Hi, the biology labs we supply keep asking for a heated mixer for 2.0 ml microtubes: a bench box that warms closed tubes and swirls them at the same time, with a tube block the user can swap for other tube sizes. Today they heat in one machine and shake in another, and the samples cool on the way. It should take at least 30 tubes (10.8 mm across under the rim, up to 45 mm long with the cap). It has to hold anything from 37 °C incubation to the 95 °C denaturing step, reach 95 °C from a 20 °C room in 20 minutes, and keep all tubes within 1 °C of each other. Every tube must follow the same small circle, 2 to 4 mm across, at 300 to 1,500 rpm. The machine must stay put on the bench, nearly empty or full.

Bench space is tight: 300 mm deep without the cord, 220 wide and 200 high. One person has to lift it, so 9 kg at most. Users wear gloves, want to see the tubes while it runs, and should change a block in five minutes with one hand tool. Tubes leak and get knocked over. Liquid mustn't reach the electrics, and wet surfaces get wiped with 70% ethanol. It runs on 230 V through the ordinary detachable cord with an IEC C13 plug, and it has to pass IEC 61010-1.

We expect to sell 1,500 a year and need a factory cost under 400 euros. We're a small instrument builder: the tooling money covers five plastic moulds at most, and two people do all the assembly.

The designer's answer:

**What the orbit asks for**

The orbit sets most of this design. I choose a 3 mm circle, which means a throw of 1.5 mm, and I design for 1,800 rpm so that 1,500 is not the machine's limit. Everything that circles (block, heated plate, lid, half a load of tubes) comes to about 0.99 kg. At 1,800 rpm it pulls with 0.99 × 0.0015 × 188.5² = 53 N, and with a full block 56 N. That pull swings round 30 times a second in an instrument of less than 9 kg, so it must be balanced, and what remains must meet a heavy frame.

First the layout. I could stack the 24 V supply under the drive and save depth. But the supply is 40 mm high, and my stack of drive, block and lid is already 175 mm. Together they make 215 mm, over the 200 allowed. So the supply lies at the front, under a keypad that slopes at 44 degrees, and drive and block stand behind it.

For the motion I consider a platform on rubber posts pushed round by an eccentric. Only the stiffness of the rubber would stop it from twisting, so the circle would change with load and speed. Instead, a steel eccentric on the motor shaft drives the middle of an 8 mm aluminium orbit plate, and three idler cranks of the same 1.5 mm throw carry the plate and keep it from turning. They stand on a 47 mm radius, 120 degrees apart. As they do not lie in one line, there is no dead centre. Their upper bearings sit in rubber cups, which take up small differences in throw. The eccentric's pin can slide 1 mm in its bearing either way, so the idlers alone set the plate's height.

The moving mass lies about 28 mm above those bearings and tries to tilt the plate. At worst this lifts one idler with 56 × 28 × 2 / (3 × 47) = 22 N. The platform's own 10 N would not hold it down. Two tension springs, 1.71 N/mm and stretched 26 mm, add 44.5 N each. That makes 33 N on each idler, so no bearing rattles through its play.

A single counterweight could cancel the force, but it fits only below the plate, 38 mm under the moving mass. That leaves a rocking couple of 53 × 0.038 = 2 N m. So I use two weights. One of 2,500 g mm sits on the eccentric opposite the pin. The other, 880 g mm, sits on the motor's lower shaft end on the pin's side. The difference, 1,620 g mm, matches the platform's 1,485 plus the eccentric's own offset, and the couple cancels too.

The frame for all this is one grey iron sand casting of about 4.4 kg. The same shape in aluminium would weigh 1.6 kg and need separate ballast. One casting that is both frame and ballast also helps the cost target. Its deck, motor pilot and bearing seats are machined in one set-up, so the four axes agree.

**Heat up, liquid out**

The block is 6061 aluminium with 5 × 7 wells. Block and heating plate weigh about 0.51 kg and hold 0.46 kJ/K; 70 ml of water adds 0.29. Taking them from 20 to 95 °C needs 56 kJ, or 47 W over 20 minutes. I fit a 100 W film heater, and the rest covers losses. A mains heater would be simple, but its leads would flex at 30 Hz beside a wet tray, so the heater runs on 24 V. Its own leads, the thermistor's and the plate's earth wire flex just as often, and their fatigue life has to be proved before release. The film heats two end zones of 80 × 25 mm, where the plate loses most. That is 2.5 W/cm², too much to trust to adhesive, so sponge pads and a pressure plate hold each zone against the metal.

The heating plate stands on four bought steatite posts, 12 mm high. With their screws they leak about 5 W at 75 K. Steel posts of the same size would pass about 50 W, half the heater, into the bearings.

The heating plate is also the floor of the wet tray, so it has no open hole: the block's three M4 screws go into closed nuts. A silicone sponge gasket seals it to the collar that surrounds the block. The collar's skirt hangs 2 mm below the top of a raised lip in the cover, with about 1 mm of running gap at the closest point. Liquid that runs over the collar falls outside the lip and leaves through two drains in the base.

A splash through the side vents could reach the mains wires on the chassis. So a 1 mm polycarbonate sheet stands behind the vents of each side, on a U of 4 mm sponge that closes its foot and ends. Liquid hits the sheet and runs out again over the lower ends of the slots, which lie less than 1 mm above the sponge. Air passes over the sheet's open top. The channel leaves it 100 × 4 = 400 mm² a side, where the slots alone have about 2,500.

The collar is glass-filled PBT, since ABS would soften against a plate at 95 °C. The lid is tinted clear polycarbonate and leaves 47.4 mm above the well floors. A bead round its rim clicks under ribs in the collar, so it circles with the block.

The user must be able to take the collar off to wipe the channel under its skirt, and threadlocker would stand in the way. So the collar's four screws have a nylon patch in the thread. The patch wears: the manual, still to be written, must ask for new screws after five removals, and a spare set must lie in the box. It must also say to pull the mains plug first.

**Building seven a day**

At 1,500 a year, four injection moulds pay: two housings in flame-retardant ABS, the collar and the lid. All screw towers and bosses in the base open straight down or up, so its tool needs no slides. The cover needs one on each side for its vents. The feet and bearing cups are pressed rubber. Flat pieces are laser-cut or cut on a steel-rule die, which saves press tools. Cranks and eccentric are turned, with the offset made by offset jaws or on the mill.

Motor, bearings, supply, heater, thermistor, cut-out, display, key domes, fused C14 inlet and rocker switch are bought. The 150 W supply covers the heater's 100 W and the motor's 20 W.

Two people at seven a day have about two hours per machine, so the work divides into groups built on the bench. The platform is assembled and wired upside down. The chassis gets motor, eccentric and idlers, then the platform, springs and lower weight. That unit, the supply and the equipped rear panel go into the base. The cover, with vent guards, keypad and boards fitted, lies beside the base while it is plugged in, then closes and is screwed from below. Collar, block and lid come last.

**Against the brief**

- Tubes: met, 35 wells where 30 are asked, 11.0 mm wide for tubes of 10.8. In a full block, flip-top tubes must stand with their hinges on the diagonal. Tubes of 45 mm clear the lid by 2.4 mm.
- Temperature: 37 to 95 °C is within the range, which runs from 25 to 100 °C in a 20 °C room. There is no cooler. The 20 minutes are to be tested. I estimate 0.6 °C between wells with the lid on, also to be tested.
- Circle: 3 mm at the crank pin. How far the rubber cups let the outer wells stray from it is to be tested. The top speed has a reserve; steady running at 300 rpm is to be tested.
- Staying put: from half load to empty or full, about 3 N stays unbalanced at 1,800 rpm. The feet need a friction of only 0.04 to hold that; vibration is to be tested.
- Size and mass: met, 272 mm deep (limit 300) over the rear eave without the cord's plug, 190 wide (220), 175 high (200), 7.5 kg (9).
- Gloves and view: the lid is clear. The smallest keys are 9 × 10 mm over 2 N snap domes; their feel is to be tested.
- Block change: three screws and one hex key, to be timed. Blocks for other tube sizes are not drawn yet; each must match this one's mass and centre of gravity, or the balance is lost.
- Liquid and ethanol: not met yet. The tray can be wiped with the block out, and the channel under the skirt with the collar off. Whether the polycarbonate and ABS stand repeated wiping with 70% ethanol without stress cracks is to be tested. Guards part the side vents from the electrics; whether enough cooling air still gets past them, whether the gasket seals again and whether the collar's screws stay tight is to be tested. The running gap is not sealed, and spills end up on the bench. Before release, a splash guard inside must part this gap from the electrics too. The cover is lowered over the finished platform, so it can't carry a gutter that reaches under the heating plate's edge. What has to be worked out is a gutter on the chassis or the platform that stays clear of the orbit and leads liquid past motor and wires and out through the base. The model still lacks it.
- Mains cord: met by the C14 inlet.
- IEC 61010-1: to be tested. Flame-retardant housings, earthed chassis and heating plate, the fuse and a 120 °C cut-out in series with the heater are there for it. With the lid off, a block at 95 °C can burn a hand: a hot-surface warning must be added beside it.
- Moulds: met, four for plastic; two small rubber moulds and the casting's pattern come on top, and whether the money for the fifth mould pays for them has to be worked out. Assembly time is to be tested.
- Cost: not costed. The single casting, the bought electrics and the flat-cut pieces serve it.

One more trade-off: nothing returns the platform to a fixed place, so it coasts to rest anywhere on its circle.

design.py (build123d, millimetres) builds the pieces and their assembly, and ends with product, the parts list, where each made piece names the folder of its shop programs. Its other words: bodies: what moves as one, the first standing still; joins: how the copies of a body hold; joints: a tree, each at 0 in the pose drawn; after: joints that move first; holds_by: the pair that keeps a setting, or hand, or load; lifts_off: kept on by its weight, or free to be pulled out; loose: taken away before the rest moves; flexible: thin and springy; stops: copies that meet at the end of a range; loops: pins that close a linkage; followers: pushed along until they touch; springs: their two ends; order: each copy with the way it comes from, and how far; show: about six seconds of the product at work; comes_out: pulls right out; bends: pressed aside as the other moves; yearly: how many are made in a year; spec: the ratings, loads, sizes and flows of such a product; harnesses: wires and cables with their ends, holds and runs, cut to length. Part 1 of 2:

FILE: design.py
"""Heating thermomixer for 35 microtubes of 2.0 ml. The keypad faces -x, the mains inlet +x."""
from functools import cache
from math import cos, radians, sin, tan

from build123d import *


UP = (Align.CENTER, Align.CENTER, Align.MIN)
DOWN = (Align.CENTER, Align.CENTER, Align.MAX)
FLIP = Rot(180, 0, 0)


def corners(a, b, x=0, y=0):
    return [(x + i * a, y + j * b) for i in (-1, 1) for j in (-1, 1)]


def point(place, x=0, y=0, z=0):
    return [round(v, 3) for v in (place * Pos(x, y, z)).position]


# Case
LENGTH, WIDTH, SEAM, WALL, DRAFT = 270, 190, 45, 3, 1
NOSE_R, SIDE_R, REAR_R, EDGE_R = 22, 14, 4, 2.5
DECK_Z, DECK_SLOPE = 132, 4.7
CROWN_HALF, CROWNS = 81, ((132.6, DECK_SLOPE, 2), (124.5, 16, 4))  # deck and brow: height at x = 0, slope, rise
WELL, WELL_R, WELL_Z = (112, 156), 8, 110
LIP_IN, LIP_WALL, LIP_H = (89, 135), 1.5, 4.5  # drip lip under the collar's skirt; it passes the heating plate at any crank angle
DRAINS, DRAIN_D, SPOUT_D, SPOUT_L, PIPE_BORE = [(46, s * 73.5) for s in (-1, 1)], 8, 11.5, 7, 13  # from the well out through the base
VENT_X, VENT_PITCH, VENTS, VENT, VENT_ROWS = 34.5, 7.7, 13, (27.5, 3.6), (72.5, 103)
GUARD, GUARD_T, GUARD_GAP, GUARD_EDGE, GUARD_FOOT = (110, 66.5), 1, 4, (5, 6), 7  # splash guard behind the vents, on a U of sponge; its foot is above the seam
NOTCH, EAVE = (84, 43), (76, 2, 4)  # for the rear panel, and the drip edge over it: width, reach, height
TONGUE, TONGUE_H, SEAM_PLAY = 1.3, 3, 0.2
BASE_Z, BASE_FRONT, BASE_REAR, BASE_HALF = 14, -123, 127, 91
SIDE_ARCH, FRONT_ARCH, ARCH_X = (164, 8.5), (120, 6), -1  # span and rise
FOOT_D, FOOT_SEAT = 19, 9
PAN_R = 37  # sunk in the floor under the trim weight
FEET = [(x, s * y) for x, y in ((-106, 74), (69, 69), (99, 75)) for s in (-1, 1)]
CASE_SCREWS, CASE_PILOT = [(x, s * y, z) for x, y, z in ((-46, 77, 114), (117, 73, 100)) for s in (-1, 1)], 19

# Sloping panel: x to the user's right, y up the slope, z outward
PANEL_SLOPE = 44
PANEL = Plane((-92.5, 0, 106.5), (0, -1, 0), (-sin(radians(PANEL_SLOPE)), 0, cos(radians(PANEL_SLOPE))))
FILM, EMBOSS, KEYPAD, KEYPAD_ARCH, KEYPAD_R = 0.254, 0.4, (157, 82), (7, 5), 5  # the film's gauge of 10 mil and the keys' height
WINDOW, DISPLAY_Y, PANE, PANE_T, PANE_R = (85, 18), 24, (92, 27), 1, 1
ARROW, ARROW_KEYS = (9, 10), [(23.5 * (i - 1.5), y) for y in (-0.5, -26) for i in range(4)]
BAR, BAR_KEYS = (18, 8.5), [(-65, -13), (-65, -25)]
START_D, START_KEY, LAMP, LAMP_HOLE = 16, (58, -13.5), (-72.5, -1), 3.2
KEYS = [START_KEY, *BAR_KEYS, *ARROW_KEYS]
KEY_R, DOME_D, DOME_H, KEY_TRAVEL = 1.5, 8.4, 0.5, 0.35
SPACER_T, ARROW_ROOM, BAR_ROOM, START_ROOM = 0.2, (18, 16), (19.5, 16), 21  # the openings in which the film flexes
KEY_BOARD, KEY_BOARD_Y, KEY_BOARD_T, KEY_FACE = (150, 44), -14.5, 0.8, -FILM - SPACER_T
KEY_SOCKET, KEY_SLOT, LAMP_SLOT = (-63, -31.5), (19, 10), (9, 9)  # for the parts on the key board's back
BOARD_OUTLINE, BOARD_T = [(-60, -26), (60, -26), (60, 43), (-60, 43)], 1.6
DISPLAY_GAP, DISPLAY_SCREWS = 6, corners(54, 14.5, y=DISPLAY_Y)
BOSS_D, PILOT_D, DISPLAY_SEAT = 5, 2, -12.5
BOARD_FACE, BOARD_SCREWS = DISPLAY_SEAT - BOARD_T - DISPLAY_GAP, [(-23.5, -13), (23.5, -13)]

# Drive, about the motor's axis
AXIS_X, THROW = 27, 1.5
CHASSIS, CHASSIS_R, CHASSIS_Z, CHASSIS_H, CHASSIS_DECK, CAST_DRAFT = (124, 170), 15, 30, 42, 6, 1.5
POCKET_D, MOTOR_SEAT_D, MOTOR_PILOT, CABLE_WAY = 68, 60, 25, (20, 13)
BAYS, BAY_Y = [(19, 26, -1), (8, 48, 1)], 61.5  # for the drain pipes and the motor's lead: x, width, side
SLEEVE_D = 8  # steel sleeves carry the clamp of the chassis screws through the plastic
CHASSIS_SCREWS = [(x, s * y) for x, y in ((-44, 66), (44, 46)) for s in (-1, 1)]  # by the side walls and the middle feet
MOTOR_SCREWS, MOTOR_SINK = [(19, 0), (0, 19), (-19, 0), (0, -19)], (8.5, 2.5)
CHASSIS_TOP = CHASSIS_Z + CHASSIS_H
MOTOR_Z, MOTOR_D, MOTOR_L, SHAFT_D, SHAFT_FLAT = CHASSIS_TOP - CHASSIS_DECK, 57, 36, 8, 3.5
SHAFT_L, TAIL_L = 22, 9
IDLERS = [(47 * cos(radians(a)), 47 * sin(radians(a))) for a in (-90, 30, 150)]
IDLER_BEARING, DRIVE_BEARING, BEARING_W = (8, 19, 11.5), (12, 24, 15.8), 6  # 698 and 6901: bore, outside, inner ring
IDLER_CLEAR, DRIVE_CLEAR, FIT = 16, 20, 0.025
IDLER_SEAT, DRIVE_SEAT, JOURNAL_D, PIN_D = IDLER_BEARING[1] + FIT, DRIVE_BEARING[1] + FIT, IDLER_BEARING[0] - FIT, DRIVE_BEARING[0] - FIT
CRANK_D, CRANK_H, JOURNAL_L, CRANK_THREAD, CRANK_FLATS = 11, 23.5, 5.8, 9, (9, 8)
CUP_D, CUP_H, CUP_FLOOR, CUP_GRIP, SEAT_LEAD = 23, 6.5, 1, 0.4, 0.4  # rubber cups take up the cranks' errors of throw and the plate's growth with heat
HUB_D, HUB_H, HUB_Z, SPIGOT_D, PIN_FLOAT, PIN_LEAD = 34, 8, CHASSIS_TOP + 2, 15.5, 1, 0.8
HUB_BORE_L = MOTOR_Z + SHAFT_L - HUB_Z  # the bore's floor sits on the shaft's end
# Two planes: the counterweight opposite the pin and the trim weight under the motor cancel force and couple of a half-filled block
WEIGHT_R, WEIGHT_T, WEIGHT_SCREWS, WEIGHT_SINK = 36, 12, [(-6, -12), (-6, 12)], 9.4
TRIM_R, TRIM_T, TRIM_HUB_R, TRIM_Z = 28, 8, 10, MOTOR_Z - MOTOR_L - TAIL_L
# Two springs pull the platform down on its idlers with more than its tilting can lift; their length does not change as it orbits
SPRINGS, SPRING_D, SPRING_WIRE, SPRING_COILS, SPRING_FREE, SPRING_HOLE = [(-47, 0), (47, 0)], 9, 1.2, 26, 46, 12
ANCHOR_D, ANCHOR_L, ANCHOR_DEPTH = 3, 18, 4
CLIP_BORE, CLIP_REACH, CLIP_T, LUG_T, LOCK_T = 4.8, 8, 1, 0.8, 0.5
CHASSIS_CLIPS = [(40, -50, 180), (-40, -50, 180), (-54, 56, 0), (-50, -19, 90)]  # screw, and the way the loop lies
CHASSIS_EARTHS = [(51, -34), (-55, 44)]

# Platform, about the crank pin
PLATFORM_X = AXIS_X + THROW
ORBIT_Z, ORBIT_T, ORBIT_R = CHASSIS_TOP + CRANK_H + BEARING_W + CUP_FLOOR - CUP_H, 8, 5
ORBIT_HALF = [(10, -62), (38, -56), (38, -44), (19, -44), (19, -14), (56, -14), (56, 32), (38, 56), (26, 56), (14, 18)]
SPRING_Z = CHASSIS_Z + ANCHOR_DEPTH - ANCHOR_D
SPRING_L = ORBIT_Z + ORBIT_T - ANCHOR_DEPTH + ANCHOR_D - SPRING_Z
POSTS, POST_D, POST_H = corners(32, 50), 8, 12
HOT, HOT_T, HOT_R, HOT_Z, HOT_THREAD = (84, 131), 8, 5, ORBIT_Z + ORBIT_T + POST_H, (5.8, 6.9)  # threads are blind: tapped, drilled
HEATER, HEATER_T, HEATER_LEADS, SENSOR_AT, HOT_EARTH = (80, 88), 0.3, (38.5, 8), (-9, -52), (24, -59.5)
ZONE = (HEATER[0], 25)  # the foil heats a zone at each end, where plate and block lose most
ZONES = [(0, s * (HEATER[1] - ZONE[1]) / 2) for s in (-1, 1)]
CHANNEL, PAD_T, PAD_R, PRESS_T, PRESS_WAIST, PRESS_SCREWS = (HEATER[1] + 2, 2.5), 3, 2, 3, 70, corners(21, 49)  # sponge pads and a plate press the heater into its channel
CUTOUT_Y, CUTOUT_PITCH = 53, 24
CUTOUT_SCREWS = [(s * CUTOUT_PITCH / 2, CUTOUT_Y) for s in (-1, 1)]
BLOCK_Z = HOT_Z + HOT_T
WELLS, WELL_PITCH, SLOT_W, SLOT_DEPTH, BLOCK_H = (5, 7), (15, 15.8), 2, 25, 32
TUBE_D, TUBE_DEPTH, TUBE_FLOOR_R, TUBE_LEAD = 11, 30, 5, 0.5  # tube 2 hole, for 2.0 ml microtubes
BLOCK = tuple(n * pitch - SLOT_W for n, pitch in zip(WELLS, WELL_PITCH))
EAR_R, EAR_T, EAR_ROOT_R = 4, 4, 3
EARS = [(x, s * (BLOCK[1] / 2 + EAR_R)) for x, s in ((0, -1), (-18, 1), (18, 1))]
NUT_HOLE, NUT_BITE, NUT_SHANK, NUT_D, NUT_L, NUT_THREAD = 6.35, 0.1, 1.4, 8, 9.8, 7.1  # closed nuts for the block's screws
GASKET, GASKET_T, GASKET_GAP, GASKET_PLAY, GASKET_HOLE, COLLAR_SCREWS = (84, 132), 3, 2, 0.3, 5.4, corners(32, 60.3)
COLLAR, COLLAR_R, COLLAR_WALL, COLLAR_TOP, SKIRT, COLLAR_FLOOR = (102, 146), 5, 2, 21, 11.5, 4
DIP_SPAN, DIP_DEPTH = 92, 12.5
LID, LID_H, LID_WALL, LID_R, LID_PLAY, LID_LEAD = (87.6, 130.6), 47, 1.6, 2.5, 0.6, 2.5
GRIP, GRIP_R, GRIP_DEPTH = (33, 20), 10, 1
LID_Z = BLOCK_Z + COLLAR_FLOOR
BEAD, BEAD_H, BEAD_RAMP = 0.3, 0.8, 0.7  # round the lid's rim
RIB_R, RIB_H, RIB_LEAD, RIB_GRIP, RIB_END, CLICK = 1, 2, 3, 0.25, 20, 0.2  # ribs centre the bead, and it clicks under those of the long sides
RIB_OFF = BEAD + RIB_R - RIB_GRIP
RIBS = {CLICK: corners(LID[0] / 2 + RIB_OFF, LID[1] / 2 - RIB_END), 0: corners(LID[0] / 2 - RIB_END, LID[1] / 2 + RIB_OFF)}

# Mains side
SUPPLY, SUPPLY_X, SUPPLY_Z, SUPPLY_STEP, SUPPLY_SCREWS = (62, 104, 40), -88, 27, 22, corners(22, 40)  # the 2 x 4 inch size, in its cover
REAR_X, REAR_Z, REAR_T, REAR_BEND_R, REAR_W, REAR_H, REAR_FOOT = 131, 41, 1.5, 1.5, 96, 50, 34
REAR_SCREWS = corners(7, 41, -21)
INLET_AT, INLET_HOLE = (-4, 27), (27.5, 31.5)  # y and z; IEC 60320 C14 with fuse drawer
SWITCH_AT, SWITCH_HOLE, STUD_AT = (26, 27), (13, 19.2), (-32, 35)

# In the switch a sprung plunger crosses the fulcrum of a see-saw blade and tips it onto the contact; depths from the rocker's pivot
ROCKER_TURN, ROCKER_SOLE, ROCKER_ROOM, STEM_D, STEM_L = 22, 2, (10.2, 16.6), 4.4, 7.3
BLADE, BLADE_T, BLADE_TILT, BLADE_ROOM, FULCRUM, CONTACT_Y, CONTACT_R = (4.6, 10), 0.5, 12, (5, 10.4, 11), 9, 4, 0.8
PLUNGER_D, PLUNGER_L, PLUNGER_BORE, PLUNGER_LIFT = 2.4, 5, 2.5, 0.8
TOGGLE_D, TOGGLE_WIRE, TOGGLE_FREE, TOGGLE_SEAT = 2.3, 0.35, 8, 2
STEM_LEAN = ROCKER_TURN / 2
PLUNGER_TIP = (FULCRUM * cos(radians(BLADE_TILT)) - BLADE_T - PLUNGER_D / 2) / cos(radians(STEM_LEAN + BLADE_TILT)) + PLUNGER_D / 2
TOGGLE_L = TOGGLE_SEAT + PLUNGER_TIP - PLUNGER_L


@cache
def case_form(inset):
    """The upper housing as a solid, so far inside its outer face."""
    with BuildPart() as tall:
        with BuildSketch(Plane.XY.offset(SEAM)):
            Rectangle(LENGTH - 2 * inset, WIDTH - 2 * inset)
        extrude(amount=110, taper=DRAFT)
        split(bisect_by=PANEL.offset(-inset), keep=Keep.BOTTOM)
        fillet(tall.edges().filter_by(Axis.Y).sort_by(Axis.X)[1], NOSE_R - inset)
        rising = [e for e in tall.edges() if e.bounding_box().size.Z > 1]
        fillet([e for e in rising if e.center().X < 0], SIDE_R - inset)
        fillet([e for e in tall.edges() if e.bounding_box().size.Z > 1 and e.center().X > 100], REAR_R - inset)
    deck = Plane.XY.rotated((0, DECK_SLOPE, 0)).move(Pos(0, 0, DECK_Z - inset))
    half = CROWN_HALF - inset
    with BuildPart() as middle:
        for z, slope, rise in CROWNS:
            with BuildSketch(Plane((0, 0, z - inset), (0, 1, 0), (cos(radians(slope)), 0, -sin(radians(slope))))):
                with BuildLine():
                    Polyline((-half, 0), (-half - 4, -6), (half + 4, -6), (half, 0))
                    ThreePointArc((-half, 0), (0, rise), (half, 0))
                make_face()
            extrude(amount=LENGTH, both=True)
        add(tall.part, mode=Mode.INTERSECT)
    with BuildPart() as form:
        add(tall.part)
        split(bisect_by=deck, keep=Keep.BOTTOM)
        if not inset:
            fillet(form.faces().sort_by(Axis.Z)[-1].edges(), EDGE_R)
        add(middle.part)
    return form.part


def well_form(grow):
    with BuildPart() as well:
        with BuildSketch(Plane((AXIS_X, 0, WELL_Z - grow))):
            RectangleRounded(WELL[0] + 2 * grow, WELL[1] + 2 * grow, WELL_R + grow)
        extrude(amount=40, taper=-DRAFT)
    return well.part


def keypad_outline(grow=0):
    a, b = KEYPAD[0] / 2 + grow, KEYPAD[1] / 2 + grow
    with BuildSketch() as outline:
        with BuildLine():
            ThreePointArc((-a, b), (0, b + KEYPAD_ARCH[0]), (a, b))
            Line((a, b), (a, -b))
            ThreePointArc((a, -b), (0, -b - KEYPAD_ARCH[1]), (-a, -b))
            Line((-a, -b), (-a, b))
        make_face()
        fillet(outline.vertices().group_by(Axis.Y)[0], KEYPAD_R + grow)
        fillet(outline.vertices().group_by(Axis.Y)[-1], 1 + grow)
    return outline.sketch


@cache
def case_skin():
    """The upper housing's outside: sunk well with its drip lip, and the recesses for keypad, pane and key board."""
    with BuildPart() as skin:
        add(case_form(0))
        add(well_form(0), mode=Mode.SUBTRACT)
        with BuildSketch(Plane((AXIS_X, 0, WELL_Z))):
            RectangleRounded(LIP_IN[0] + 2 * LIP_WALL, LIP_IN[1] + 2 * LIP_WALL, 2 + LIP_WALL)
        extrude(amount=LIP_H, taper=1)
        with BuildSketch(Plane((AXIS_X, 0, WELL_Z - WALL))):
            RectangleRounded(*LIP_IN, 2)
        extrude(amount=WALL + LIP_H, taper=-1, mode=Mode.SUBTRACT)
        with BuildSketch(PANEL.offset(KEY_FACE)):
            add(keypad_outline(0.5))
        extrude(amount=WALL, dir=(0, 0, 1), mode=Mode.SUBTRACT)
        for (wide, high), y, deep in ((PANE, DISPLAY_Y, PANE_T), (KEY_BOARD, KEY_BOARD_Y, KEY_BOARD_T)):
            with BuildSketch(PANEL.offset(KEY_FACE - deep)):
                with Locations((0, y - deep / 2)):
                    RectangleRounded(wide + 0.6, high + deep + 0.6, 1)
            extrude(amount=WALL, dir=(0, 0, 1), mode=Mode.SUBTRACT)
    return skin.part


@cache
def case_room():
    with BuildPart() as room:
        add(case_form(WALL))
        add(well_form(WALL), mode=Mode.SUBTRACT)
    return room.part


def vent_cores():
    """Two rows of slots in each side wall."""
    with BuildPart() as slot:
        with BuildSketch(Plane.XZ.offset(WIDTH / 2)):
            SlotOverall(*VENT, rotation=90)
        extrude(amount=-2 * WALL, taper=1)
        mirror(about=Plane.XZ)
    return [Pos(VENT_X, 0, z) * place * slot.part for z in VENT_ROWS for place in GridLocations(VENT_PITCH, 0, VENTS, 1).local_locations]


def boss(place, d, length, pilot, depth):
    """A drafted boss from its free end along the z of place, with a cored pilot hole."""
    with BuildPart() as part:
        Cone(d / 2, d / 2 + length * tan(radians(0.6)), length, align=UP)
        Cone(pilot / 2 + 0.05, pilot / 2 + 0.05 - depth * tan(radians(0.5)), depth, align=UP, mode=Mode.SUBTRACT)
    return place * part.part


@cache
def panel_boss(length):
    """A boss square to the panel, with an upright back so that the core draws."""
    back = length * tan(radians(PANEL_SLOPE + 2))
    with BuildPart() as part:
        with BuildSketch():
            SlotCenterPoint((0, 0.25), (0, 0), BOSS_D)
        with BuildSketch(Plane.XY.offset(length)):
            SlotCenterPoint((0, back / 2), (0, 0), BOSS_D + 0.4)
        loft(ruled=True)
    return part.part


@cache
def upper_moulding():
    with BuildPart() as case:
        add(case_skin())
        add(case_room(), mode=Mode.SUBTRACT)
        # Rebate for the lower housing's tongue
        inset = WALL - TONGUE - SEAM_PLAY
        with BuildSketch(Plane.XY.offset(SEAM)):
            add(seam_outline(inset))
        extrude(amount=TONGUE_H + 0.3, taper=DRAFT, mode=Mode.SUBTRACT)
        add(vent_cores(), mode=Mode.SUBTRACT)
        with BuildSketch(Plane.YZ.offset(LENGTH / 2)):
            with Locations((0, SEAM)):
                Trapezoid(NOTCH[0], NOTCH[1], 87, align=(Align.CENTER, Align.MIN))
        extrude(amount=-8, mode=Mode.SUBTRACT)
        with BuildSketch(Plane.XY.offset(SEAM + NOTCH[1])):
            with Locations((LENGTH / 2, 0)):
                Rectangle(2 * EAVE[1], EAVE[0])
        with BuildSketch(Plane.XY.offset(SEAM + NOTCH[1] + EAVE[2])):
            with Locations((LENGTH / 2 - EAVE[1] / 2, 0)):
                Rectangle(EAVE[1], EAVE[0] - 1)
        loft(ruled=True)
        # Window, and slots for the keypad's lead and lamp, upright so that the mould draws
        with BuildSketch(PANEL.offset(-WALL)):
            with Locations((0, DISPLAY_Y - 1)):
                RectangleRounded(WINDOW[0] + 1, WINDOW[1] + 2.5, 1)
            with Locations((KEY_SOCKET[0], KEY_SOCKET[1] - 1)):
                RectangleRounded(*KEY_SLOT, 1)
            with Locations((LAMP[0] + 2.3, LAMP[1] - 1)):
                RectangleRounded(*LAMP_SLOT, 1)
        extrude(amount=WALL / cos(radians(PANEL_SLOPE)), dir=(0, 0, 1), mode=Mode.SUBTRACT)
        # Spouts that dip into the drain pipes of the base
        with Locations([(*at, WELL_Z - WALL) for at in DRAINS]):
            Cone(SPOUT_D / 2 - 0.2, SPOUT_D / 2, SPOUT_L, align=DOWN)
        add([cone(*at, DRAIN_D / 2, WELL_Z - WALL - SPOUT_L, WELL_Z) for at in DRAINS], mode=Mode.SUBTRACT)
        # Bosses for display, board and case screws
        seats = {DISPLAY_SEAT: DISPLAY_SCREWS, BOARD_FACE: BOARD_SCREWS}
        add([PANEL.location * Pos(*at, z) * panel_boss(0.5 - WALL - z) for z in seats for at in seats[z]])
        add([boss(Pos(at), 8.4, CASE_PILOT + 5, 3.4, CASE_PILOT) & case_form(1) for at in CASE_SCREWS])
    return case.part


def make_upper_housing():
    with BuildPart() as case:
        add(upper_moulding())
        with Locations([PANEL.location * Pos(*at, -WALL - 1.2) for at in DISPLAY_SCREWS + BOARD_SCREWS]):
            Cylinder(PILOT_D / 2, -BOARD_FACE, align=DOWN, mode=Mode.SUBTRACT)
    return case.part


@cache
def make_vent_guard():
    """A flat sheet that stops what splashes through the vents; the air passes over its top."""
    with BuildPart() as guard:
        Box(*GUARD, GUARD_T, align=UP)
    return guard.part


@cache
def make_vent_seal():
    """It holds the guard off the side wall, and closes the gap at the foot and both ends."""
    with BuildPart() as seal:
        Box(*GUARD, GUARD_GAP, align=UP)
        with Locations((0, GUARD_EDGE[1])):
            Box(GUARD[0] - 2 * GUARD_EDGE[0], GUARD[1], GUARD_GAP, align=UP, mode=Mode.SUBTRACT)
    return seal.part


def seam_outline(inset):
    with BuildSketch() as outline:
        Rectangle(LENGTH - 2 * inset, WIDTH - 2 * inset)
        fillet(outline.vertices().group_by(Axis.X)[0], SIDE_R - inset)
        fillet(outline.vertices().group_by(Axis.X)[-1], REAR_R - inset)
    return outline.sketch


def base_form(inset):
    """The lower housing as a solid: a tapered tub, arched from below both ways."""
    with BuildPart() as tub:
        with BuildSketch(Plane(((BASE_FRONT + BASE_REAR) / 2, 0, BASE_Z))) as sole:
            Rectangle(BASE_REAR - BASE_FRONT - 2 * inset, 2 * (BASE_HALF - inset))
            fillet(sole.vertices().group_by(Axis.X)[0], SIDE_R - inset)
            fillet(sole.vertices().group_by(Axis.X)[-1], REAR_R - inset)
        with BuildSketch(Plane.XY.offset(SEAM)):
            add(seam_outline(inset))
        loft(ruled=True)
        if inset:
            split(bisect_by=Plane.XY.offset(BASE_Z + inset))
        for plane, x, (span, rise) in ((Plane.XZ, ARCH_X, SIDE_ARCH), (Plane.YZ, 0, FRONT_ARCH)):
            radius = span**2 / (8 * rise) + rise / 2
            with BuildSketch(plane):
                with Locations((x, BASE_Z + rise - radius)):
                    Circle(radius + inset)
            extrude(amount=LENGTH, both=True, mode=Mode.SUBTRACT)
        with Locations([(*at, BASE_Z + inset) for at in FEET[2:4]]):
            Cone(11.5 - inset, 12.5 - inset, 8, align=UP)
        with Locations((AXIS_X, 0, BASE_Z + inset)):
            Cone(PAN_R - inset, PAN_R + 1 - inset, 10, align=UP)
    return tub.part


def floor_z(x, y):
    """Height of the lower housing's underside."""
    arches = ((x - ARCH_X, *SIDE_ARCH), (y, *FRONT_ARCH))
    return BASE_Z + max(0, *(rise * (1 - (2 * off / span) ** 2) for off, span, rise in arches))


def cone(x, y, r, z0, z1):
    """An upright round of radius r at its top, drafted wider downward."""
    return Pos(x, y, z0) * Solid.make_cone(r + (z1 - z0) * tan(radians(DRAFT)), r, z1 - z0)


def tower(x, y, top, bore, hole, wall=2):
    """A hollow boss: its outside, its counterbore and its screw hole."""
    return cone(x, y, bore / 2 + wall, floor_z(x, y) + 2, top), cone(x, y, bore / 2, BASE_Z - 1, top - WALL), cone(x, y, hole / 2, top - WALL, top)


def base_towers():
    """Outsides and holes of all that is open from below: for the screws of case, chassis, supply and feet, and the drain pipes."""
    towers = [tower(*at, 9, 4.6) for at in CASE_SCREWS]
    towers += [tower(AXIS_X + x, y, CHASSIS_Z, 16, SLEEVE_D - 0.1, 2.5) for x, y in CHASSIS_SCREWS]
    towers += [tower(SUPPLY_X + x, y, SUPPLY_Z, 7, 3.4) for x, y in SUPPLY_SCREWS]
    top = WELL_Z - WALL - 2
    towers += [(cone(*at, PIPE_BORE / 2 + 2, floor_z(*at) + 1.5, top), cone(*at, PIPE_BORE / 2, BASE_Z - 1, top)) for at in DRAINS]
    towers += [(cone(*at, 4.2, BASE_Z + 1, BASE_Z + 14.5), cone(*at, 1.65, BASE_Z - 1, BASE_Z + 12.5)) for at in FEET]
    return [t[0] for t in towers], [hole for t in towers for hole in t[1:]]


@cache
def make_lower_housing():
    outsides, holes = base_towers()
    with BuildPart() as base:
        add(base_form(0))
        add(base_form(WALL), mode=Mode.SUBTRACT)
        with BuildSketch(Plane.XY.offset(SEAM)):
            add(seam_outline(WALL - TONGUE))
        extrude(amount=TONGUE_H, taper=DRAFT)
        with BuildSketch(Plane.XY.offset(SEAM)):
            add(seam_outline(WALL))
        extrude(amount=TONGUE_H, taper=-1, mode=Mode.SUBTRACT)
        # Towers, drain pipes, and bosses for the rear panel
        add(outsides)
        add(holes, mode=Mode.SUBTRACT)
        add([boss(Pos(REAR_X + x, y, REAR_Z) * FLIP, 7, h - 2, 2.85, h - 2.5) for x, y in REAR_SCREWS for h in [REAR_Z - floor_z(REAR_X + x, y)]])
        # Air comes in under the supply and the motor
        with BuildSketch(Plane.XY.offset(BASE_Z)):
            with Locations((SUPPLY_X, 0), (AXIS_X, 0)):
                with GridLocations(0, 8, 1, 7):
                    SlotOverall(40, 3.2)
        extrude(amount=14, taper=-1, mode=Mode.SUBTRACT)
    return base.part


@cache
def make_foot():
    with BuildPart() as foot:
        Cone(FOOT_D / 2 - 0.5, FOOT_D / 2, BASE_Z, align=UP)
        Cone(4.8, 4.5, FOOT_SEAT, align=UP, mode=Mode.SUBTRACT)
        Cylinder(2.2, BASE_Z, align=UP, mode=Mode.SUBTRACT)
        fillet(foot.edges().group_by(Axis.Z)[0].sort_by(SortBy.LENGTH)[-1], 1.5)
    return foot.part


def raised_keys(z):
    with BuildPart() as raised:
        with BuildSketch(Plane.XY.offset(z + EMBOSS)):
            with Locations(ARROW_KEYS):
                RectangleRounded(*ARROW, KEY_R)
            with Locations(BAR_KEYS):
                RectangleRounded(*BAR, KEY_R)
            with Locations(START_KEY):
                Circle(START_D / 2)
        extrude(amount=EMBOSS, dir=(0, 0, -1), taper=-55)
    return raised.part


@cache
def make_keypad():
    """Adhesive polyester film with eleven embossed keys."""
    with BuildPart() as film:
        with BuildSketch():
            add(keypad_outline())
            with Locations((0, DISPLAY_Y)):
                RectangleRounded(*WINDOW, 1.1, mode=Mode.SUBTRACT)
            with Locations(LAMP):
                Circle(LAMP_HOLE / 2, mode=Mode.SUBTRACT)
        extrude(amount=FILM)
        add(raised_keys(FILM))
        add(raised_keys(0), mode=Mode.SUBTRACT)
    return film.part


@cache
def make_key_spacer():
    """Clear adhesive film between keypad and key board; it runs unbroken under the windows of lamp and display, and seals them."""
    with BuildPart() as spacer:
        with BuildSketch():
            add(keypad_outline())
            for places, room in ((ARROW_KEYS, ARROW_ROOM), (BAR_KEYS, BAR_ROOM)):
                with Locations(places):
                    RectangleRounded(*room, 2, mode=Mode.SUBTRACT)
            with Locations(START_KEY):
                Circle(START_ROOM / 2, mode=Mode.SUBTRACT)
        extrude(amount=SPACER_T)
    return spacer.part


@cache
def make_key_board():
    """The domes lie on its top; the lamp shines through it from the back."""
    with BuildPart() as board:
        with Locations((0, KEY_BOARD_Y)):
            Box(*KEY_BOARD, KEY_BOARD_T, align=UP)
        with Locations(LAMP):
            Hole(1.05)
    return board.part


@cache
def make_pane():
    with BuildPart() as pane:
        with BuildSketch():
            RectangleRounded(*PANE, PANE_R)
        extrude(amount=PANE_T)
    return pane.part


@cache
def make_control_board():
    """The display stands on its top; the other parts hang below."""
    with BuildPart() as board:
        with BuildSketch() as outline:
            Polygon(*BOARD_OUTLINE, align=None)
            with Locations(DISPLAY_SCREWS + BOARD_SCREWS):
                Circle(1.6, mode=Mode.SUBTRACT)
        extrude(amount=BOARD_T)
    return board.part


@cache
def chassis_casting(stock=0):
    """The iron chassis as cast, with so much stock on the faces that are machined."""
    with BuildPart() as iron:
        with BuildSketch(Plane.XY.offset(-stock)) as sole:
            less = (CHASSIS_H + stock) * tan(radians(CAST_DRAFT))
            RectangleRounded(CHASSIS[0] - 2 * less, CHASSIS[1] - 2 * less, CHASSIS_R - less)
            for x, wide, side in BAYS:
                with Locations((x, side * CHASSIS[1] / 2)):
                    RectangleRounded(wide + 2 * less, CHASSIS[1] - 2 * (BAY_Y - less), 5 + less, mode=Mode.SUBTRACT)
            fillet(sole.vertices().filter_by(lambda v: abs(v.Y) > CHASSIS[1] / 2 - 2 and abs(v.X) < CHASSIS[0] / 3), 5 - less)
        extrude(amount=CHASSIS_H + 2 * stock, taper=-CAST_DRAFT)
        with BuildPart(mode=Mode.SUBTRACT) as pocket:
            with Locations((0, 0, -5)):
                Cone(POCKET_D / 2 + 1.5, POCKET_D / 2, CHASSIS_H - CHASSIS_DECK + 3, align=UP)
            fillet(pocket.edges().sort_by(Axis.Z)[-1], 3)
            with BuildSketch(Plane.XZ) as way:
                with Locations((0, -5)):
                    Trapezoid(CABLE_WAY[0] + 4, CABLE_WAY[1] + 5, 82, align=(Align.CENTER, Align.MIN))
                fillet(way.vertices().group_by(Axis.Y)[-1], 4)
            extrude(amount=-CHASSIS[1])
    return iron.part


def tapped(d, depth, drilled):
    """Cuts a blind thread at each current place, down from z = 0, with the drilled hole under it."""
    core = {3: 2.5, 4: 3.3, 5: 4.2}[d]
    Cylinder(d / 2, depth, align=DOWN, mode=Mode.SUBTRACT)
    Cylinder(core / 2, drilled, align=DOWN, mode=Mode.SUBTRACT)


def bearing_seat(clear, d, depth):
    """Cuts a seat with its lead-in at each current place, down from z = 0."""
    CounterBoreHole(clear / 2, d / 2, depth)
    Cone(d / 2, d / 2 + SEAT_LEAD, SEAT_LEAD, align=DOWN, mode=Mode.SUBTRACT)


def spring_seat():
    """Cuts a spring's hole at each current place, and across it the groove in which its pin lies."""
    Hole(SPRING_HOLE / 2)
    Box(ANCHOR_D + 0.1, ANCHOR_L, ANCHOR_DEPTH, align=DOWN, mode=Mode.SUBTRACT)
    with GridLocations(0, ANCHOR_L, 1, 2):
        Cylinder(ANCHOR_D / 2 + 0.05, ANCHOR_DEPTH, align=DOWN, mode=Mode.SUBTRACT)


@cache
def make_chassis():
    with BuildPart() as chassis:
        add(chassis_casting())
        Cylinder(MOTOR_SEAT_D / 2, CHASSIS_H - CHASSIS_DECK, align=UP, mode=Mode.SUBTRACT)
        with Locations((0, 0, CHASSIS_H)):
            Hole(MOTOR_PILOT / 2 + 0.025)
            with Locations(MOTOR_SCREWS):
                CounterBoreHole(2.25, MOTOR_SINK[0] / 2, MOTOR_SINK[1])
            with Locations(IDLERS):
                bearing_seat(IDLER_CLEAR, IDLER_SEAT, BEARING_W)
            with Locations([at[:2] for at in CHASSIS_CLIPS + CHASSIS_EARTHS]):
                tapped(4, 10, 12.5)
        with Locations([Pos(at) * FLIP for at in CHASSIS_SCREWS]):
            tapped(5, 12, 15)
        with Locations([Pos(at) * FLIP for at in SPRINGS]):
            spring_seat()
    return chassis.part


@cache
def make_idler_crank():
    with BuildPart() as crank:
        for place in (Pos(0, 0, 0) * FLIP, Pos(THROW, 0, CRANK_H)):
            with BuildPart(place) as half:
                Cylinder(CRANK_D / 2, CRANK_H / 2, align=DOWN)
                Cylinder(JOURNAL_D / 2, JOURNAL_L, align=UP)
                with Locations((0, 0, JOURNAL_L)):
                    tapped(4, CRANK_THREAD, CRANK_THREAD + 2.5)
        # Flats for the spanner that holds it while its screws are turned
        with Locations([(THROW, s * (CRANK_FLATS[0] / 2 + 1), CRANK_H) for s in (-1, 1)]):
            Box(CRANK_D, 2, CRANK_FLATS[1], align=DOWN, mode=Mode.SUBTRACT)
    return crank.part


@cache
def make_bearing_cup():
    """Rubber of 50 Shore A round the upper bearing of an idler crank."""
    bore = IDLER_BEARING[1] - CUP_GRIP
    with BuildPart() as cup:
        Cylinder(CUP_D / 2, CUP_H, align=UP)
        with Locations(FLIP):
            CounterBoreHole(IDLER_CLEAR / 2, bore / 2, CUP_H - CUP_FLOOR)
        Cone(bore / 2 + 0.8, bore / 2, 1.2, align=UP, mode=Mode.SUBTRACT)
    return cup.part


def make_spring():
    return make_ring(SPRING_D - 2 * SPRING_WIRE, SPRING_D, SPRING_L)


@cache
def make_eccentric():
    """Turned about its crank pin, which is free to slide in its bearing; the bore for the motor's shaft lies one throw aside."""
    with BuildPart() as hub:
        Cylinder(HUB_D / 2, HUB_H, align=UP)
        Cylinder(SPIGOT_D / 2, ORBIT_Z - HUB_Z - PIN_FLOAT, align=UP)
        Cylinder(PIN_D / 2, ORBIT_Z - HUB_Z + BEARING_W + PIN_FLOAT, align=UP)
        chamfer(hub.edges().sort_by(Axis.Z)[-1], PIN_LEAD)
        with Locations((-THROW, 0)):
            Cylinder(SHAFT_D / 2 + 0.01, HUB_BORE_L, align=UP, mode=Mode.SUBTRACT)
        with Locations(WEIGHT_SCREWS):
            Hole(2)
        with Locations(Pos(-THROW, 0, HUB_H / 2) * Rot(0, -90, 0)):
            Cylinder(2, HUB_D, align=UP, mode=Mode.SUBTRACT)
    return hub.part


@cache
def make_counterweight():
    with BuildPart() as weight:
        with BuildSketch() as outline:
            with Locations((-THROW, 0)):
                Circle(WEIGHT_R)
            split(bisect_by=Plane.YZ.offset(-THROW), keep=Keep.BOTTOM)
            Circle(HUB_D / 2 + 1)
            fillet(outline.vertices().filter_by(lambda v: abs(v.X + THROW) < 0.01), 4)
            Circle(SPIGOT_D / 2 + 0.2, mode=Mode.SUBTRACT)
        extrude(amount=WEIGHT_T)
        with Locations([(*at, WEIGHT_T) for at in WEIGHT_SCREWS]):
            CounterSinkHole(2.25, WEIGHT_SINK / 2, counter_sink_angle=90)
    return weight.part


@cache
def make_trim_weight():
    """Its set screw meets the flat on the motor's tail, which turns its heavy side the way of the crank pin."""
    with BuildPart() as weight:
        with BuildSketch() as outline:
            Circle(TRIM_R)
            split(bisect_by=Plane.YZ)
            Circle(TRIM_HUB_R)
            fillet(outline.vertices().filter_by(lambda v: abs(v.X) < 0.01), 4)
        extrude(amount=TRIM_T)
        Hole(SHAFT_D / 2 + 0.01)
        with Locations(Pos(0, 0, TRIM_T / 2) * Rot(0, -90, 0)):
            Cylinder(2, TRIM_HUB_R, align=UP, mode=Mode.SUBTRACT)
    return weight.part


@cache
def make_orbit_plate():
    with BuildPart() as plate:
        with BuildSketch() as outline:
            Polygon(*ORBIT_HALF, *[(-x, y) for x, y in ORBIT_HALF[::-1]], align=None)
            fillet(outline.vertices(), ORBIT_R)
        extrude(amount=ORBIT_T)
        with Locations(FLIP):
            bearing_seat(DRIVE_CLEAR, DRIVE_SEAT, BEARING_W)
        with Locations([Pos(at) * FLIP for at in IDLERS]):
            bearing_seat(IDLER_CLEAR, CUP_D, CUP_H)
        with Locations([(*at, ORBIT_T) for at in SPRINGS]):
            spring_seat()
        with Locations(POSTS):
            Hole(1.7)
    return plate.part


@cache
def make_heating_plate():
    """The floor of the wet tray: no hole is open from its top to its underside."""
    with BuildPart() as plate:
        with BuildSketch():
            RectangleRounded(*HOT, HOT_R)
        extrude(amount=HOT_T)
        Box(HOT[0], *CHANNEL, align=UP, mode=Mode.SUBTRACT)
        with Locations(EARS):
            Hole(NUT_HOLE / 2)
        for d, places in ((3, POSTS + PRESS_SCREWS + CUTOUT_SCREWS), (4, [SENSOR_AT, HOT_EARTH])):
            with Locations([Pos(at) * FLIP for at in places]):
                tapped(d, *HOT_THREAD)
        with Locations([(*at, HOT_T) for at in COLLAR_SCREWS]):
            tapped(3, *HOT_THREAD)
    return plate.part


def make_heater_pad():
    with BuildPart() as pad:
        with BuildSketch():
            RectangleRounded(*ZONE, PAD_R)
        extrude(amount=PAD_T)
    return pad.part


@cache
def make_pressure_plate():
    with BuildPart() as plate:
        with BuildSketch():
            Rectangle(PRESS_WAIST, HEATER[1])
            with Locations(ZONES):
                RectangleRounded(*ZONE, PAD_R)
            with Locations([(x, 0) for x, y in PRESS_SCREWS if y > 0]):
                SlotCenterToCenter(2 * PRESS_SCREWS[-1][1], 10, rotation=90)
        extrude(amount=PRESS_T)
        with Locations(PRESS_SCREWS):
            Hole(1.7)
    return plate.part


def block_outline(grow=0):
    with BuildSketch() as outline:
        Rectangle(BLOCK[0] + 2 * grow, BLOCK[1] + 2 * grow)
        with Locations([(x, y - EAR_R * y / abs(y)) for x, y in EARS]):
            SlotCenterToCenter(2 * EAR_R, 2 * (EAR_R + grow), rotation=90)
        roots = outline.vertices().filter_by(lambda v: abs(abs(v.Y) - BLOCK[1] / 2 - grow) < 0.01 and abs(v.X) < BLOCK[0] / 2)
        fillet(roots, EAR_ROOT_R - grow)
    return outline.sketch


@cache
def make_block():
    with BuildPart() as well:
        Cylinder(TUBE_D / 2, TUBE_DEPTH, align=DOWN)
        fillet(well.edges().sort_by(Axis.Z)[0], TUBE_FLOOR_R)
        Cone(TUBE_D / 2, TUBE_D / 2 + TUBE_LEAD, TUBE_LEAD, align=DOWN)
    with BuildPart() as block:
        with BuildSketch():
            add(block_outline())
            with Locations(EARS):
                Circle(2.25, mode=Mode.SUBTRACT)
        extrude(amount=EAR_T)
        Box(*BLOCK, BLOCK_H, align=UP)
        with Locations((0, 0, BLOCK_H)):
            with GridLocations(WELL_PITCH[0], 0, WELLS[0] - 1, 1):
                Box(SLOT_W, BLOCK[1], SLOT_DEPTH, align=DOWN, mode=Mode.SUBTRACT)
            with GridLocations(0, WELL_PITCH[1], 1, WELLS[1] - 1):
                Box(BLOCK[0], SLOT_W, SLOT_DEPTH, align=DOWN, mode=Mode.SUBTRACT)
            with GridLocations(*WELL_PITCH, *WELLS):
                add(well.part, mode=Mode.SUBTRACT)
    return block.part


@cache
def make_gasket():
    """Stuck under the collar, over its four stops; it fills the gap right up to the block, so that no liquid gets out of reach."""
    with BuildPart() as gasket:
        with BuildSketch():
            RectangleRounded(*GASKET, HOT_R)
            add(block_outline(GASKET_PLAY), mode=Mode.SUBTRACT)
            with Locations(COLLAR_SCREWS):
                Circle(GASKET_HOLE / 2, mode=Mode.SUBTRACT)
        extrude(amount=GASKET_T)
    return gasket.part


def collar_form(inset):
    """The collar as a solid, so far inside its upper face: rim, dip at the front, seat for the lid."""
    grow = (COLLAR_TOP + SKIRT) * tan(radians(DRAFT)) - inset
    with BuildPart() as form:
        with BuildSketch(Plane.XY.offset(-SKIRT)):
            RectangleRounded(COLLAR[0] + 2 * grow, COLLAR[1] + 2 * grow, COLLAR_R + grow)
        extrude(amount=COLLAR_TOP + SKIRT - inset, taper=DRAFT)
        radius = DIP_SPAN**2 / (8 * DIP_DEPTH) + DIP_DEPTH / 2
        with BuildSketch(Plane.YZ) as dip:
            with Locations((0, COLLAR_TOP - DIP_DEPTH + radius)):
                Circle(radius + inset)
            with Locations((0, COLLAR_TOP - inset)):
                Rectangle(4 * radius, 3 * radius, align=(Align.CENTER, Align.MIN))
            fillet(dip.vertices().filter_by(lambda v: abs(v.X) < radius), 30 - inset)
        extrude(amount=-COLLAR[0], mode=Mode.SUBTRACT)
        floor = GASKET_GAP if inset else COLLAR_FLOOR
        with BuildSketch(Plane.XY.offset(floor)):
            RectangleRounded(*(size + 2 * (LID_PLAY + inset) for size in LID), LID_R + inset)
        extrude(amount=COLLAR_TOP, taper=-0.7, mode=Mode.SUBTRACT)
        if not inset:
            fillet(form.faces().sort_by(Axis.Z)[-1].edges().sort_by(SortBy.LENGTH).filter_by(lambda e: e.center().X > COLLAR[0] / 2 - 1), 1.2)
            with BuildSketch(Plane.XY.offset(COLLAR_TOP - LID_LEAD)):  # lead-in for the lid
                RectangleRounded(*(size + 2 * LID_PLAY for size in LID), LID_R)
            extrude(amount=LID_LEAD, taper=-35, mode=Mode.SUBTRACT)
    return form.part


@cache
def lid_rib(click):
    """A round rib with a lead-in, which swells by so much over the lid's bead."""
    with BuildPart() as rib:
        with BuildSketch(Plane.XZ):
            Polygon((0, 0), (RIB_R, 0), (RIB_R, BEAD_H), (RIB_R + click, BEAD_H + BEAD_RAMP), (RIB_R + click, RIB_H),
                    (0.3, RIB_H + RIB_LEAD), (0, RIB_H + RIB_LEAD), align=None)
        revolve(axis=Axis.Z)
    return rib.part


@cache
def make_collar():
    with BuildPart() as collar:
        add(collar_form(0))
        add(collar_form(COLLAR_WALL), mode=Mode.SUBTRACT)
        with Locations(COLLAR_SCREWS):  # stops that limit the gasket's squeeze
            Cone(2.9, 3, GASKET_GAP, align=UP)
        add([Pos(*at, COLLAR_FLOOR) * lid_rib(click) for click in RIBS for at in RIBS[click]])
        with BuildSketch():
            add(block_outline(0.5))
            with Locations(COLLAR_SCREWS):
                Circle(1.75)
        extrude(amount=COLLAR_FLOOR, taper=1, mode=Mode.SUBTRACT)
    return collar.part


def lid_form(inset):
    with BuildPart() as form:
        with BuildSketch():
            RectangleRounded(LID[0] - 2 * inset, LID[1] - 2 * inset, max(LID_R - inset, 1.5))
        extrude(amount=LID_H - inset, taper=1)
        fillet(form.faces().sort_by(Axis.Z)[-1].edges(), 0.6)
        if not inset:
            for z, grow in ((0, BEAD), (BEAD_H, BEAD), (BEAD_H + BEAD_RAMP, -0.05)):
                with BuildSketch(Plane.XY.offset(z)):
                    RectangleRounded(LID[0] + 2 * grow, LID[1] + 2 * grow, LID_R + grow)
            loft(ruled=True)
        for side in (-1, 1):
            x = side * (LID[0] / 2 - LID_H * tan(radians(1)) - GRIP_DEPTH - inset)
            with BuildSketch(Plane((x, 0, LID_H), (0, side, 0), (side * cos(radians(1)), 0, sin(radians(1))))) as grip:
                Trapezoid(GRIP[0] + 1.5 + inset, 2 * GRIP[1] + inset, 88, rotation=180)
                fillet(grip.vertices().group_by(Axis.Y)[0], GRIP_R + inset / 2)
            extrude(amount=LID_WALL, taper=-3, mode=Mode.SUBTRACT)
    return form.part


@cache
def make_lid():
    with BuildPart() as lid:
        add(lid_form(0))
        add(lid_form(LID_WALL), mode=Mode.SUBTRACT)
    return lid.part


@cache
def make_rear_panel():
    """An angle of sheet steel; its origin is the outer corner of the bend."""
    with BuildPart() as panel:
        with BuildSketch(Plane.XZ) as side:
            Polygon((0, 0), (0, REAR_H), (-REAR_T, REAR_H), (-REAR_T, REAR_T), (-REAR_FOOT, REAR_T), (-REAR_FOOT, 0), align=None)
            fillet(side.vertices().sort_by_distance((0, 0))[0], REAR_BEND_R + REAR_T)
            fillet(side.vertices().sort_by_distance((-REAR_T, REAR_T))[0], REAR_BEND_R)
        extrude(amount=REAR_W / 2, both=True)
        with BuildSketch(Plane.YZ):
            for at, hole in ((INLET_AT, INLET_HOLE), (SWITCH_AT, SWITCH_HOLE)):
                with Locations(at):
                    Rectangle(*hole)
            with Locations(STUD_AT):
                Circle(2)
        extrude(amount=-REAR_T, mode=Mode.SUBTRACT)
        with Locations(REAR_SCREWS):
            Hole(2)
    return panel.part


# Bought parts


@cache
def make_screw(head, d, length):
    """head: socket (ISO 4762), button (ISO 7380), sunk (ISO 10642), pan (ISO 7045), tapping or set (ISO 4026)."""
    across, high = {"socket": (1.5 * d + 1, d), "button": (1.9 * d, 0.55 * d), "sunk": (2.24 * d, 0), "pan": (1.87 * d, 0.8 * d),
                    "tapping": (1.9 * d, 0.83 * d), "set": (d, 0)}[head]
    with BuildPart() as screw:
        Cylinder(d / 2, length, align=DOWN)
        chamfer(screw.edges().sort_by(Axis.Z)[0], 0.12 * d)
        if head == "sunk":
            Cone(d / 2, across / 2, (across - d) / 2, align=DOWN)
        elif high:
            Cylinder(across / 2, high, align=UP)
            fillet(screw.edges().sort_by(Axis.Z)[-1], high * (0.1 if head == "socket" else 0.6))
        with BuildSketch(Plane.XY.offset(high)):
            if head in ("pan", "tapping"):
                Rectangle(d, 0.22 * d)
                Rectangle(0.22 * d, d)
            else:
                RegularPolygon(d * {"socket": 0.375, "set": 0.25}.get(head, 0.31), 6, major_radius=False)
        extrude(amount=-0.45 * d, mode=Mode.SUBTRACT)
    return screw.part


@cache
def make_ring(bore, outside, high):
    """A washer, a spacer or the inner ring of a bearing."""
    with BuildPart() as ring:
        Cylinder(outside / 2, high, align=UP)
        Hole(bore / 2)
    return ring.part


@cache
def make_outer_ring(bore, outside, inner):
    with BuildPart() as ring:
        add(make_ring(outside - 3.4, outside, BEARING_W))
        with Locations((0, 0, 0.3)):
            add(make_ring(inner + 0.1, outside, BEARING_W - 0.6))
    return ring.part


@cache
def make_nut():
    with BuildPart() as nut:
        with BuildSketch():
            RegularPolygon(3.5, 6, major_radius=False)
            Circle(2, mode=Mode.SUBTRACT)
        extrude(amount=3.2)
    return nut.part


@cache
def make_blind_nut():
    """Its serrated ring is pressed into the plate, whose metal closes round the shank."""
    with BuildPart() as nut:
        Cylinder(NUT_D / 2, NUT_L, align=DOWN)
        Cylinder(NUT_HOLE / 2, NUT_SHANK, align=UP)
        Cylinder(NUT_HOLE / 2 + NUT_BITE, NUT_SHANK / 2, align=UP)
        with Locations((0, 0, NUT_SHANK)):
            tapped(4, NUT_THREAD, NUT_THREAD + 2)
    return nut.part


@cache
def make_anchor():
    with BuildPart() as pin:
        Cylinder(ANCHOR_D / 2, ANCHOR_L, align=UP)
        chamfer(pin.edges().filter_by(GeomType.CIRCLE), 0.3)
    return pin.part


def make_stud():
    with BuildPart() as stud:
        Cylinder(2, 12, align=UP)
    return stud.part


def make_motor():
    with BuildPart() as motor:
        Cylinder(MOTOR_D / 2, MOTOR_L, align=DOWN)
        Cylinder(MOTOR_PILOT / 2, 2, align=UP)
        with Locations((0, 0, 2)):
            Hole(SHAFT_D / 2 + 0.03)
        with Locations(MOTOR_SCREWS):
            Cylinder(2, 8, align=DOWN, mode=Mode.SUBTRACT)
    return motor.part


def make_motor_shaft():
    """It stands out at both ends, with the two flats in line."""
    with BuildPart() as shaft:
        with Locations((0, 0, SHAFT_L)):
            Cylinder(SHAFT_D / 2, SHAFT_L + MOTOR_L + TAIL_L, align=DOWN)
        with Locations([(-SHAFT_FLAT - 1, 0, z) for z in (SHAFT_L, -MOTOR_L - 1)]):
            Box(2, SHAFT_D, 15, align=DOWN, mode=Mode.SUBTRACT)
    return shaft.part


def make_supply():
    """An enclosed supply with four threads in its floor, and a step at each end of its top."""
    with BuildPart() as supply:
        Box(*SUPPLY, align=UP)
        with Locations(SUPPLY_SCREWS):
            Cylinder(1.5, 4, align=UP, mode=Mode.SUBTRACT)
        with Locations([(0, s * SUPPLY[1] / 2, SUPPLY[2]) for s in (-1, 1)]):
            Box(SUPPLY[0], 32, SUPPLY_STEP, align=DOWN, mode=Mode.SUBTRACT)
    return supply.part


def make_inlet():
    """IEC 60320 C14: pins 4 x 2, 14 apart, the earth 4 off and longer. The fuse drawer lies under them."""
    with BuildPart() as inlet:
        Box(INLET_HOLE[0] + 3, INLET_HOLE[1] + 3, 2.5, align=UP)
        Box(INLET_HOLE[0] - 0.2, INLET_HOLE[1] - 0.2, 17, align=DOWN)
        with Locations((0, 0, -REAR_T - 0.05)):
            Box(INLET_HOLE[0] + 0.8, 8, 2, align=DOWN)
        with BuildSketch(Plane((0, 5, 2.5))) as mouth:
            Rectangle(24.5, 16.5)
            chamfer(mouth.vertices().group_by(Axis.Y)[-1], 4.5)
        extrude(amount=-17, mode=Mode.SUBTRACT)
        for x, y, high in ((-7, 3, 12), (7, 3, 12), (0, 7, 15)):
            with Locations((x, y, -14.5)):
                Box(2, 4, high, align=UP)
        with Locations((0, -10, 2.5)):
            Box(24, 9, 0.6, align=UP)
    return inlet.part

def make_mains_switch():
    with BuildPart() as switch:
        Box(15, 21, 2, align=UP)
        Box(SWITCH_HOLE[0] - 0.2, SWITCH_HOLE[1] - 0.2, 12, align=DOWN)
        with Locations((0, 0, -REAR_T - 0.05)):
            Box(5, SWITCH_HOLE[1] + 0.8, 2, align=DOWN)
        # The rocker's sole stops on the level ledge when off, on the sloping one when on
        half, knee = ROCKER_ROOM[1] / 2, ROCKER_SOLE * tan(radians(STEM_LEAN))
        with BuildSketch(Plane.YZ):
            Polygon((half, 2), (-half, 2), (-half, -ROCKER_SOLE - (half + knee) * tan(radians(ROCKER_TURN))), (knee, -ROCKER_SOLE), (half, -ROCKER_SOLE), align=None)
        extrude(amount=ROCKER_ROOM[0] / 2, both=True, mode=Mode.SUBTRACT)
        Box(*BLADE_ROOM, align=DOWN, mode=Mode.SUBTRACT)
        # Fulcrum, the blade's rest, and the contact
        with BuildSketch(Plane.YZ):
            Polygon((0, -FULCRUM), (-1, -BLADE_ROOM[2]), (1, -BLADE_ROOM[2]), align=None)
            for side, drop in ((-1, 0), (1, CONTACT_R)):
                with Locations(Pos(0, -FULCRUM) * Rot(0, 0, -side * BLADE_TILT) * Pos(side * CONTACT_Y, -drop)):
                    Rectangle(2, 1.5 - drop, align=(Align.CENTER, Align.MAX))
        extrude(amount=BLADE_ROOM[0] / 2, both=True)
        with Locations(Rot(0, 90, 0)):
            Cylinder(1, 12, mode=Mode.SUBTRACT)
    return switch.part


def make_rocker():
    with BuildPart() as rocker:
        with BuildSketch(Plane.YZ):
            Polygon((-7, -ROCKER_SOLE), (7, -ROCKER_SOLE), (7.3, 2.3), (0, 3), (-6.5, 5.3), align=None)
        extrude(amount=5, both=True)
        with Locations(Rot(0, 90, 0)):
            Cylinder(0.97, 11.8)
        with Locations(Rot(-STEM_LEAN, 0, 0) * Pos(0, 0, -STEM_L)):
            Cylinder(STEM_D / 2, STEM_L, align=UP)
            Cylinder(PLUNGER_BORE / 2, STEM_L + TOGGLE_SEAT, align=UP, mode=Mode.SUBTRACT)
    return rocker.part


def make_switch_plunger():
    with BuildPart() as plunger:
        with Locations((0, 0, PLUNGER_D / 2)):
            Sphere(PLUNGER_D / 2, arc_size2=0, align=DOWN)
            Cylinder(PLUNGER_D / 2, PLUNGER_L - PLUNGER_D / 2, align=UP)
    return plunger.part


def make_toggle_spring():
    return make_ring(TOGGLE_D - 2 * TOGGLE_WIRE, TOGGLE_D, TOGGLE_L)


def make_contact_blade():
    """It rocks on the middle of its underside, and has a domed silver tip at one end."""
    with BuildPart() as blade:
        Box(*BLADE, BLADE_T, align=UP)
        with Locations((0, CONTACT_Y)):
            Sphere(CONTACT_R, arc_size2=0, align=DOWN)
    return blade.part


def make_display():
    """Twenty characters by two lines: board 116 x 37, bezel, and the header on its back."""
    with BuildPart() as display:
        Box(116, 37, BOARD_T, align=UP)
        Box(94, 29, BOARD_T + 9, align=UP)
        with Locations([(x, y - DISPLAY_Y) for x, y in DISPLAY_SCREWS]):
            Hole(1.6)
        with Locations((DISPLAY_SCREWS[0][0], 0)):
            Box(5, 20.3, DISPLAY_GAP, align=DOWN)
    return display.part


@cache
def make_dome_rim():
    with BuildPart() as rim:
        Cone(DOME_D / 2, 2.2, DOME_H - 0.05, align=UP)
        Hole(2.03)
    return rim.part


@cache
def make_dome_crown():
    with BuildPart() as crown:
        with Locations((0, 0, DOME_H)):
            Cylinder(2, DOME_H - KEY_TRAVEL, align=DOWN)
    return crown.part


def make_heater():
    """Its leads are potted on an unheated tab."""
    with BuildPart() as heater:
        Box(*HEATER, HEATER_T, align=DOWN)
        with Locations(HEATER_LEADS):
            Box(7, 12, HEATER_T, align=DOWN)
            Box(6, 10, 3.5, align=DOWN)
    return heater.part


def make_cutout():
    with BuildPart() as cutout:
        with BuildSketch():
            SlotCenterToCenter(CUTOUT_PITCH, 7)
            with Locations([(x, 0) for x, _ in CUTOUT_SCREWS]):
                Circle(1.7, mode=Mode.SUBTRACT)
        extrude(amount=-1)
        Cylinder(8, 10.5, align=DOWN)
        with Locations((0, -4, -7)):
            Box(14, 8, 6)
    return cutout.part


def make_sensor():
    with BuildPart() as sensor:
        with BuildSketch():
            RegularPolygon(3.5, 6, major_radius=False)
        extrude(amount=-5)
        Cylinder(2, 4.5, align=UP)
    return sensor.part


@cache
def make_clip(screw):
    """A P-clip about its screw; the cable runs along x."""
    with BuildPart() as clip:
        with Locations((0, CLIP_REACH / 2 - 2)):
            Box(8, CLIP_REACH + 4, 2 * CLIP_T, align=UP)
        Hole(screw / 2 + 0.2)
        with Locations(Pos(0, CLIP_REACH, CLIP_BORE / 2 + CLIP_T) * Rot(0, 90, 0)):
            Cylinder(CLIP_BORE / 2 + CLIP_T, 8)
            Cylinder(CLIP_BORE / 2, 8, mode=Mode.SUBTRACT)
    return clip.part


# Places
AXIS, PIN, FACE = Pos(AXIS_X, 0), Pos(PLATFORM_X, 0), PANEL.location
BOARD = FACE * Pos(0, 0, BOARD_FACE)
REAR = Plane((REAR_X, 0, REAR_Z), (0, 1, 0), (1, 0, 0)).location
CLIPS = [AXIS * Pos(x, y, CHASSIS_TOP) * Rot(0, 0, turn) for x, y, turn in CHASSIS_CLIPS]
CLIPS.append(PIN * Pos(*PRESS_SCREWS[0], HOT_Z - PRESS_T) * Rot(0, 180, 0))
LOWER_BEARINGS = [AXIS * Pos(*at, CHASSIS_TOP - BEARING_W) for at in IDLERS]
UPPER_BEARINGS = [PIN * Pos(*at, CHASSIS_TOP + CRANK_H) for at in IDLERS]
ANCHORS = [place * Pos(*at, SPRING_Z + z) for place, z in ((AXIS, ANCHOR_D / 2), (PIN, SPRING_L - ANCHOR_D / 2)) for at in SPRINGS]
SPRING_PLACES = [AXIS * Plane((*at, SPRING_Z), (0, 1, 0), (THROW, 0, SPRING_L)).location for at in SPRINGS]
